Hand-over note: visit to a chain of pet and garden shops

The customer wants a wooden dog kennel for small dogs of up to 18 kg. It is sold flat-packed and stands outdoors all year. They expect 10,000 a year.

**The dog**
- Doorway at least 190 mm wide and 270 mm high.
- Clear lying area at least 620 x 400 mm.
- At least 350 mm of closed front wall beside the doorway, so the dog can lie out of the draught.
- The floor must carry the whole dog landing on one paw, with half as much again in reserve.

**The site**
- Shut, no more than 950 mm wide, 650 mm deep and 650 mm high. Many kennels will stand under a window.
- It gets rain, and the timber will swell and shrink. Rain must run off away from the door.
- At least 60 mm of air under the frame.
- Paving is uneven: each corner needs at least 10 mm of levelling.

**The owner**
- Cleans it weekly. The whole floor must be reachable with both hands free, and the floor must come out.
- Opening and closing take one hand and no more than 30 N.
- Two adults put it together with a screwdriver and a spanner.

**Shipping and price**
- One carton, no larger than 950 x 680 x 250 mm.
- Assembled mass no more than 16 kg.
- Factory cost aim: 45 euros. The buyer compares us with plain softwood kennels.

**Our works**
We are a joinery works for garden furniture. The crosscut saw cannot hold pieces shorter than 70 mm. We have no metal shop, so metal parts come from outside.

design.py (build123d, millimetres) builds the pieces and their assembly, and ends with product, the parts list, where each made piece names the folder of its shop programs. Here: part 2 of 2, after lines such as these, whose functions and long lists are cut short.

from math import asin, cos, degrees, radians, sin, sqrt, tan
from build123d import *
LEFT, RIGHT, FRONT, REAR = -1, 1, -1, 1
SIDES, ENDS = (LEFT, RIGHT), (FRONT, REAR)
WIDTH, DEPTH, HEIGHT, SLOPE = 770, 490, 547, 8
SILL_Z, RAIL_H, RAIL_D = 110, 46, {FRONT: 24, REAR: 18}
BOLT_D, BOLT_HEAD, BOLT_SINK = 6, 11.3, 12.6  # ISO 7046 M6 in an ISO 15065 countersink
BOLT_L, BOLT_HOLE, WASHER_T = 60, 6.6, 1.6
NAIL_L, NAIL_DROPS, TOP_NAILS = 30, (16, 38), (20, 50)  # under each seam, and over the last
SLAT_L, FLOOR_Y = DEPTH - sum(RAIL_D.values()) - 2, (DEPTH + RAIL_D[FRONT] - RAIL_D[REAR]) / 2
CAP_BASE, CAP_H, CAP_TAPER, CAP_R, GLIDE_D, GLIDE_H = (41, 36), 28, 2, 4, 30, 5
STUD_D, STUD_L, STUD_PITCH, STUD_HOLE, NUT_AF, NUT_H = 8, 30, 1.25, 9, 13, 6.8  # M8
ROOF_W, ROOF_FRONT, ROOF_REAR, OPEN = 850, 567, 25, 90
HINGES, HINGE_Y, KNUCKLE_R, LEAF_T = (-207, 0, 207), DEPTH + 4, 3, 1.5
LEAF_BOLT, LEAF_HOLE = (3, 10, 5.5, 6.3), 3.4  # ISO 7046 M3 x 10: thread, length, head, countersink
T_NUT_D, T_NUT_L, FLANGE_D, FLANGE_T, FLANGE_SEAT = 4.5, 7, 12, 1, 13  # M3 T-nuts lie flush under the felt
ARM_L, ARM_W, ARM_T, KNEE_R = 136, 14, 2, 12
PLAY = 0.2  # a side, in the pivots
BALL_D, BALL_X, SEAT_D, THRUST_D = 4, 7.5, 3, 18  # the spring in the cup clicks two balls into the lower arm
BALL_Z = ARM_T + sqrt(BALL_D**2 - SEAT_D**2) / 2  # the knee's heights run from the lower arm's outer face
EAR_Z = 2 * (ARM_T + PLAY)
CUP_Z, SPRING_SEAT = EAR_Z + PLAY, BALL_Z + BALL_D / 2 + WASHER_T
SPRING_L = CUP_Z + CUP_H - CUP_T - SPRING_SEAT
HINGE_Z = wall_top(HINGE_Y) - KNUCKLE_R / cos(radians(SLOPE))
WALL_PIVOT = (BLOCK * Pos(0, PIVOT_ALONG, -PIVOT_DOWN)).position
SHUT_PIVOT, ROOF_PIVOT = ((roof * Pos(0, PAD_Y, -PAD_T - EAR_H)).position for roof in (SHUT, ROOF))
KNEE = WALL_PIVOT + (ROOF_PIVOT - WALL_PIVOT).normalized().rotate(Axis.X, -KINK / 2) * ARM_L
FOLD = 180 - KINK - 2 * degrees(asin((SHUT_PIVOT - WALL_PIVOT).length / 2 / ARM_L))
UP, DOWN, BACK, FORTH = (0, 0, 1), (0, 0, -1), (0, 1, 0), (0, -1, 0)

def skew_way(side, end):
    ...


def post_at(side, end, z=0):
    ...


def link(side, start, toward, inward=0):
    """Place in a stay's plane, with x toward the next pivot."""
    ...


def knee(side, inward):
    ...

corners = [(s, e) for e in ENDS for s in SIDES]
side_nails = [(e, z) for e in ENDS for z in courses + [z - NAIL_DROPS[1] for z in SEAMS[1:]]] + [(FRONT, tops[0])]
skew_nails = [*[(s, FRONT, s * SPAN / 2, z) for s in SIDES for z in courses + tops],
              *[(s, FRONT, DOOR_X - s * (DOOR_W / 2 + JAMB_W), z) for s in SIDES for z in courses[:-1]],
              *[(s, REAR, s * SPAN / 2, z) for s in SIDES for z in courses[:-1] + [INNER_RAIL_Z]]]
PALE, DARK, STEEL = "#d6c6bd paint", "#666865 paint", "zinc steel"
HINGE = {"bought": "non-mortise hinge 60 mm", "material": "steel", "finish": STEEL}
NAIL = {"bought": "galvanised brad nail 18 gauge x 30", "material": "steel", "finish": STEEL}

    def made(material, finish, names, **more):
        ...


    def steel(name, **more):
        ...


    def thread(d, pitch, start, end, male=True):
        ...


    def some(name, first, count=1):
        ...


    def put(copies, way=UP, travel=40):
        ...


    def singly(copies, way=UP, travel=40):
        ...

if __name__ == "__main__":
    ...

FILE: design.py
    def turned(way, angle=-SLOPE - OPEN):
        return list(Vector(way).rotate(Axis.X, angle))

    def hinge(name, on, moves, at, **more):
        return {"name": name, "type": "hinge", "on": on, "moves": moves, "at": list(at), "axis": [1, 0, 0], **more}

    hands = [(LEFT, "Left", 1), (RIGHT, "Right", 2)]
    front_boards = ["Long base board-1", *some("Long board", 1, 4), "Short base board-1", *some("Short board", 1, 4), "Door head board-1", "Front top board-1"]
    rear_boards, trims = ["Rear base board-1", *some("Rear board", 1, 4), "Rear top board-1"], ["Front trim-1", "Left trim-1", "Right trim-1"]
    floors = {  # cleats, slats, staples
        "left floor": (some("Long cleat", 1, 2), ["Edge slat-1", *some("Slat", 1, 3)], some("Floor staple", 1, 16)),
        "right floor": (some("Long cleat", 3, 2), ["Edge slat-2", *some("Slat", 6, 3)], some("Floor staple", 29, 16)),
        "middle floor": (some("Short cleat", 1, 2), ["Finger slat-1", *some("Slat", 4, 2)], some("Floor staple", 17, 12))}
    bodies = {"frame": [], "middle floor": sum(floors["middle floor"], []),
              "roof": ["Deck-1", "Felt-1", *trims, "Front bead-1", *some("Side bead", 1, 2), *some("Deck nut", 1, 6),
                       *some("Bead screw", 1, 10), *some("Pad", 1, 2), *some("Outer leaf", 1, 3), *some("Deck screw", 1, 6),
                       *some("Roof bracket", 1, 2), *some("Pad screw", 1, 8), *some("Pivot rivet", 3, 2)]}
    # Felt and trims are bedded in bitumen adhesive, which also fills the felt's corners; all other glue is waterproof polyurethane
    joins = [*[["Felt-1", part, "glue"] for part in ("Deck-1", *trims)], ["Arch-1", "Door head board-1", "glue"]]
    # The hand lifts the roof 90 degrees, from the wall tops until the knees click; its range and stops stand on the knees
    joints = [hinge("roof", "frame", "roof", (0, HINGE_Y, HINGE_Z))]
    # All three floor panels lift out, tilted past the inner rail
    joints += [{"name": "floor", "type": "slide", "on": "frame", "moves": "middle floor", "at": [0, FLOOR_Y, SILL_Z],
                "axis": list(UP), "range": [0, 250], "loose": True}]
    loops, followers, springs, panels, stays = [], [], [], [], []

    # A glide is turned with its corner raised. Levelling takes its first 15; the range runs on until it comes out
    for i, (s, e) in enumerate(corners, 1):
        bodies[f"glide {i}"] = [f"Glide-{i}"]
        joints += [{"name": f"foot {i}", "type": "screw", "on": "frame", "moves": f"glide {i}", "at": list(post_at(s, e).position),
                    "axis": list(DOWN), "pitch": STUD_PITCH, "range": [0, 360 * STUD_L / STUD_PITCH], "comes_out": True, "lifted": True}]

    for s, hand, i in hands:
        lower, upper, detent, balls = f"{hand} lower arm", f"{hand} upper arm", f"{hand} detent", some("Detent ball", 2 * i - 1, 2)
        battens, sill_dowels = [f"Front batten-{i}", f"Rear batten-{i}"], some("Dowel", 2 * i + 13, 2)
        bodies |= {lower: [f"{lower}-1"], upper: [f"Upper arm-{i}", f"Knee rivet-{i}", f"Knee cup-{i}", f"Knee spring-{i}"],
                   detent: [*balls, f"Thrust washer-{i}"]}
        joins += [[d, part, "glue"] for d in some("Dowel", 2 * i - 1, 2) for part in ("Front rail-1", f"{hand} front post-1")]
        joins += [[d, part, "glue"] for d in some("Dowel", 2 * i + 3, 2) for part in ("Rear rail-1", f"{hand} rear post-1")]
        joins += [[f"Dowel-{8 + i}", part, "glue"] for part in ("Front rail-1", f"Jamb-{i}")]
        joins += [[d, part, "glue"] for d in some("Dowel", 2 * i + 9, 2) for part in ("Hinge rail-1", f"{hand} rear post-1")]
        joins += [[d, part, "glue"] for d, batten in zip(sill_dowels, battens) for part in (f"Side sill-{i}", batten)]
        joins += [[cleat, ledge, "rests"] for cleat, ledge in zip(floors[f"{hand.lower()} floor"][0], some("Ledge", 1, 2))]
        joins += [[f"Pad-{i}", "Deck-1", "glue"], [f"Stay block-{i}", f"{hand} gable board-1", "glue"],
                  [f"Pivot rivet-{i}", f"Wall bracket-{i}", "stake"], [f"Pivot rivet-{i + 2}", f"Roof bracket-{i}", "stake"],
                  [f"Knee rivet-{i}", f"Knee cup-{i}", "stake"]]
        joints += [hinge(f"{hand} pivot", "frame", lower, link(s, WALL_PIVOT, KNEE).position),
                   hinge(f"{hand} knee", lower, upper, knee(s, 0).position, range=[0, FOLD], holds_by=[balls[0], f"{lower}-1"]),
                   {"name": detent, "type": "slide", "on": upper, "moves": detent, "at": list(knee(s, BALL_Z).position),
                    "axis": [-s, 0, 0], "range": [0, ARM_T + BALL_D / 2 - BALL_Z + PLAY]}]
        loops += [{"between": [upper, "roof"], "at": list(link(s, ROOF_PIVOT, KNEE, EAR_Z).position), "axis": [1, 0, 0]}]
        followers += [{"joint": detent, "between": [balls[0], f"{lower}-1"], "toward": -1}]
        springs += [{"copy": f"Knee spring-{i}", "from": [detent, list(knee(s, SPRING_SEAT).position)],
                     "to": [upper, list(knee(s, SPRING_SEAT + SPRING_L).position)]}]
        out, inward = (s, 0, 0), (-s, 0, 0)
        boards = [f"Side base board-{i}", *some("Side board", 5 * i - 4, 5), f"{hand} gable board-1"]
        joins += [[boards[-1], boards[-2], "glue"]]  # the gable carries the stay: it is glued on the tongue and both shoulders below it
        panels += [{"group": f"{hand} side", "steps": [
            put([f"Side sill-{i}"]), *[step for d, batten, way in zip(sill_dowels, battens, (FORTH, BACK)) for step in singly([d, batten], way)],
            *singly(boards), put(some("Side nail", (i - 1) * len(side_nails) + 1, len(side_nails)), out),
            put([f"Stay block-{i}"], inward), put(some("Gable screw", 2 * i - 1, 2), inward)]}]
        stays += [{"group": f"{hand} stay", "steps": [
            *singly([f"Knee rivet-{i}", f"{lower}-1", f"Upper arm-{i}", *balls, f"Thrust washer-{i}", f"Knee spring-{i}", f"Knee cup-{i}",
                     f"Roof bracket-{i}"], inward, 20),
            *singly([f"Pivot rivet-{i + 2}", f"Wall bracket-{i}"], out, 20), put([f"Pivot rivet-{i}"], inward, 20)]},
            put([f"@{hand} stay"], inward), put(some("Block screw", 2 * i - 1, 2), inward)]

    def framing(side, post, *dowels):
        return [put([d for first in dowels for d in some("Dowel", first, 2)], (side, 0, 0)), put([post], (side, 0, 0))]

    def nailed(end):
        return [put([f"Skew nail-{i}" for i, at in enumerate(skew_nails, 1) if at[:2] == (s, end)], -skew_way(s, end), NAIL_L + 5) for s in SIDES]

    def bolted(first, out, inward):
        return [put(some("Corner bolt", first, 4), out, 70), put(some("Corner washer", first, 4), inward, 15), put(some("Corner nut", first, 4), inward, 15)]

    tilt = {"at": [0, FLOOR_Y - SLAT_L / 2, SILL_Z], "axis": [1, 0, 0], "angle": 18}
    order = [
        {"group": "front", "steps": [
            put(["Front rail-1"]), *framing(LEFT, "Left front post-1", 1), *framing(RIGHT, "Right front post-1", 3),
            put(some("Dowel", 9, 2)), put(some("Jamb", 1, 2)), *singly(front_boards, UP, 450), *nailed(FRONT),
            put(["Arch-1", "Badge-1"], FORTH), put(some("Badge pin", 1, 2), FORTH),
            put([*some("Arch staple", 1, 3), "Ledge-1"], BACK), put(some("Ledge screw", 1, 4), BACK)]},
        {"group": "rear", "steps": [
            put(["Rear rail-1"]), *framing(LEFT, "Left rear post-1", 5), put(some("Dowel", 11, 2), (RIGHT, 0, 0)),
            *singly([*rear_boards, "Hinge rail-1"], (RIGHT, 0, 0), WIDTH), *framing(RIGHT, "Right rear post-1", 7, 13), *nailed(REAR),
            put(["Ledge-2", "Inner rail-1"], FORTH), put(some("Ledge screw", 5, 4) + some("Rail screw", 1, 3), FORTH)]},
        *panels,
        {"group": "roof", "steps": [
            put(["Deck-1"]), put(some("Deck nut", 1, 6), turned(UP)), put(some("Pad", 1, 2), turned(DOWN)),
            *[put([f"Inner leaf-{i}", f"Outer leaf-{i}"], turned(DOWN)) for i in (1, 2, 3)], put(some("Deck screw", 1, 6), turned(DOWN), 15),
            {"put": ["Felt-1"], "in_place": "wound"},  # laid on top and wrapped warm round the edges
            put(["Front trim-1"], turned(FORTH)), *[put([f"{hand} trim-1"], (s, 0, 0)) for s, hand, _ in hands],
            *singly(["Front bead-1", *some("Side bead", 1, 2)], turned(DOWN)), put(some("Bead screw", 1, 10), turned(DOWN))]},
        *[{"group": name, "steps": [put(slats), put(cleats, DOWN), put(staples, DOWN)]} for name, (cleats, slats, staples) in floors.items()],
        put(["@rear"]), put(["@Left side"], FORTH), put(["@Right side"], FORTH), *bolted(5, BACK, FORTH),
        put(["@front"], FORTH), *bolted(1, FORTH, BACK),
        *[put(some(name, 1, count), DOWN) for name, count in (("Foot nut", 4), ("Foot cap", 4), ("Cap screw", 8), ("Glide", 4))],
        put(["@roof"], UP, 70), put(some("Hinge screw", 1, 6)),
        *stays, put(some("Pad screw", 1, 8), turned(DOWN), 20),
        *[{"put": [f"@{name}"], "turn": tilt, "path": [[x, 0, 0], [0, 0, 450]]} for name, x in zip(floors, (70, -70, 1))]]

    product = {
        "name": "Wooden dog kennel with a hinged flat roof",
        "yearly": 10000,
        "pieces": {
            **made("pine", DARK, "Left front post, Right front post, Left rear post, Right rear post, Front rail, Rear rail, Jamb, Arch, "
                                 "Hinge rail, Front trim, Left trim, Right trim, Front bead, Side bead"),
            **made("pine", PALE, "Long base board, Short base board, Long board, Short board, Door head board, Front top board, "
                                 "Rear base board, Rear board, Rear top board, Side base board, Side board, Left gable board, "
                                 "Right gable board, Front batten, Rear batten, Stay block, Inner rail, Ledge, Side sill, Slat, "
                                 "Edge slat, Finger slat, Long cleat, Short cleat"),
            **made("plywood", "#c2b4ad paint", "Deck, Pad"),
            **made("felt", "black felt", "Felt"),
            **made("PP", "black plastic", "Foot cap"),
            **made("aluminium 1050-H14", "aluminium", "Badge"),
            **made("structural steel S355", "nickel", "Left lower arm, Right lower arm, Upper arm"),
            **made("steel DC01", "nickel", "Wall bracket, Roof bracket, Knee cup"),
            **made("cold-heading steel C10C", "nickel", "Pivot rivet, Knee rivet", set=True),
            **made("stainless steel 304", "stainless steel", "Knee spring"),
            "Inner leaf": HINGE, "Outer leaf": HINGE,
            "Detent ball": {"bought": f"BALL {BALL_D}", "material": "stainless steel"},
            "Thrust washer": steel("DIN 9021 washer 6.4 x 18 x 1.6"),
            "Corner bolt": steel("ISO 7046 countersunk screw M6 x 60, cross recess", threads=thread(BOLT_D, 1, (BOLT_D - BOLT_SINK) / 2, -BOLT_L)),
            "Corner washer": {"bought": "ISO7089 M6"}, "Corner nut": {"bought": "ISO4032 M6"}, "Foot nut": {"bought": "ISO4032 M8"},
            "Glide": {"bought": "levelling glide M8 x 30, base 30", "material": "PA6", "finish": "black plastic", "grams": 17,
                      "threads": thread(STUD_D, STUD_PITCH, GLIDE_H, GLIDE_H + STUD_L)},  # its stud is steel
            "Dowel": {"bought": "fluted dowel 8 x 35", "material": "beech", "finish": "beech"},
            "Deck screw": steel("ISO 7046 countersunk screw M3 x 10, cross recess", threads=thread(3, 0.5, -1.65, -LEAF_BOLT[1])),
            "Deck nut": steel("pronged T-nut M3 x 7", threads=thread(3, 0.5, 0, -T_NUT_L, male=False)),
            "Ledge screw": {"bought": "WOOD 3.5x35"}, "Cap screw": {"bought": "WOOD 3x25"},
            "Rail screw": {"bought": "WOOD 3x20"}, "Hinge screw": {"bought": "WOOD 3x20"},
            "Bead screw": {"bought": "WOOD 3x30"}, "Gable screw": {"bought": "WOOD 3x30"},
            "Block screw": steel("pan head wood screw 3.5 x 16", threads=thread(3.5, -1.6, 0, -16)),
            "Pad screw": steel("pan head wood screw 3.5 x 13", threads=thread(3.5, -1.6, 0, -13)),
            "Arch staple": steel("galvanised staple 6 x 15"), "Floor staple": steel("galvanised staple 6 x 18"),
            "Skew nail": NAIL, "Side nail": NAIL, "Badge pin": steel("round head nail 1.4 x 12")},
        "bodies": bodies, "joins": joins, "joints": joints, "loops": loops, "followers": followers, "springs": springs,
        "stops": [*[{"joint": f"{hand} knee", "at": 0, "between": [f"{hand} lower arm-1", f"Upper arm-{i}"]} for _, hand, i in hands],
                  {"joint": "Left knee", "at": FOLD, "between": ["Deck-1", "Left gable board-1"]}],
        "order": order,
        "show": [{"move": {"Left knee": FOLD}, "seconds": 2.5}, {"move": {"Left knee": 0}, "seconds": 2.5},
                 {"move": {"floor": 200}, "seconds": 0.8}, {"move": {"floor": 0}, "seconds": 0.8}],
        "carries": [{"on": floors["middle floor"][1], "newtons": 530}],
        "spec": {"size": [ROOF_W, None, None], "grams": 14300},
    }
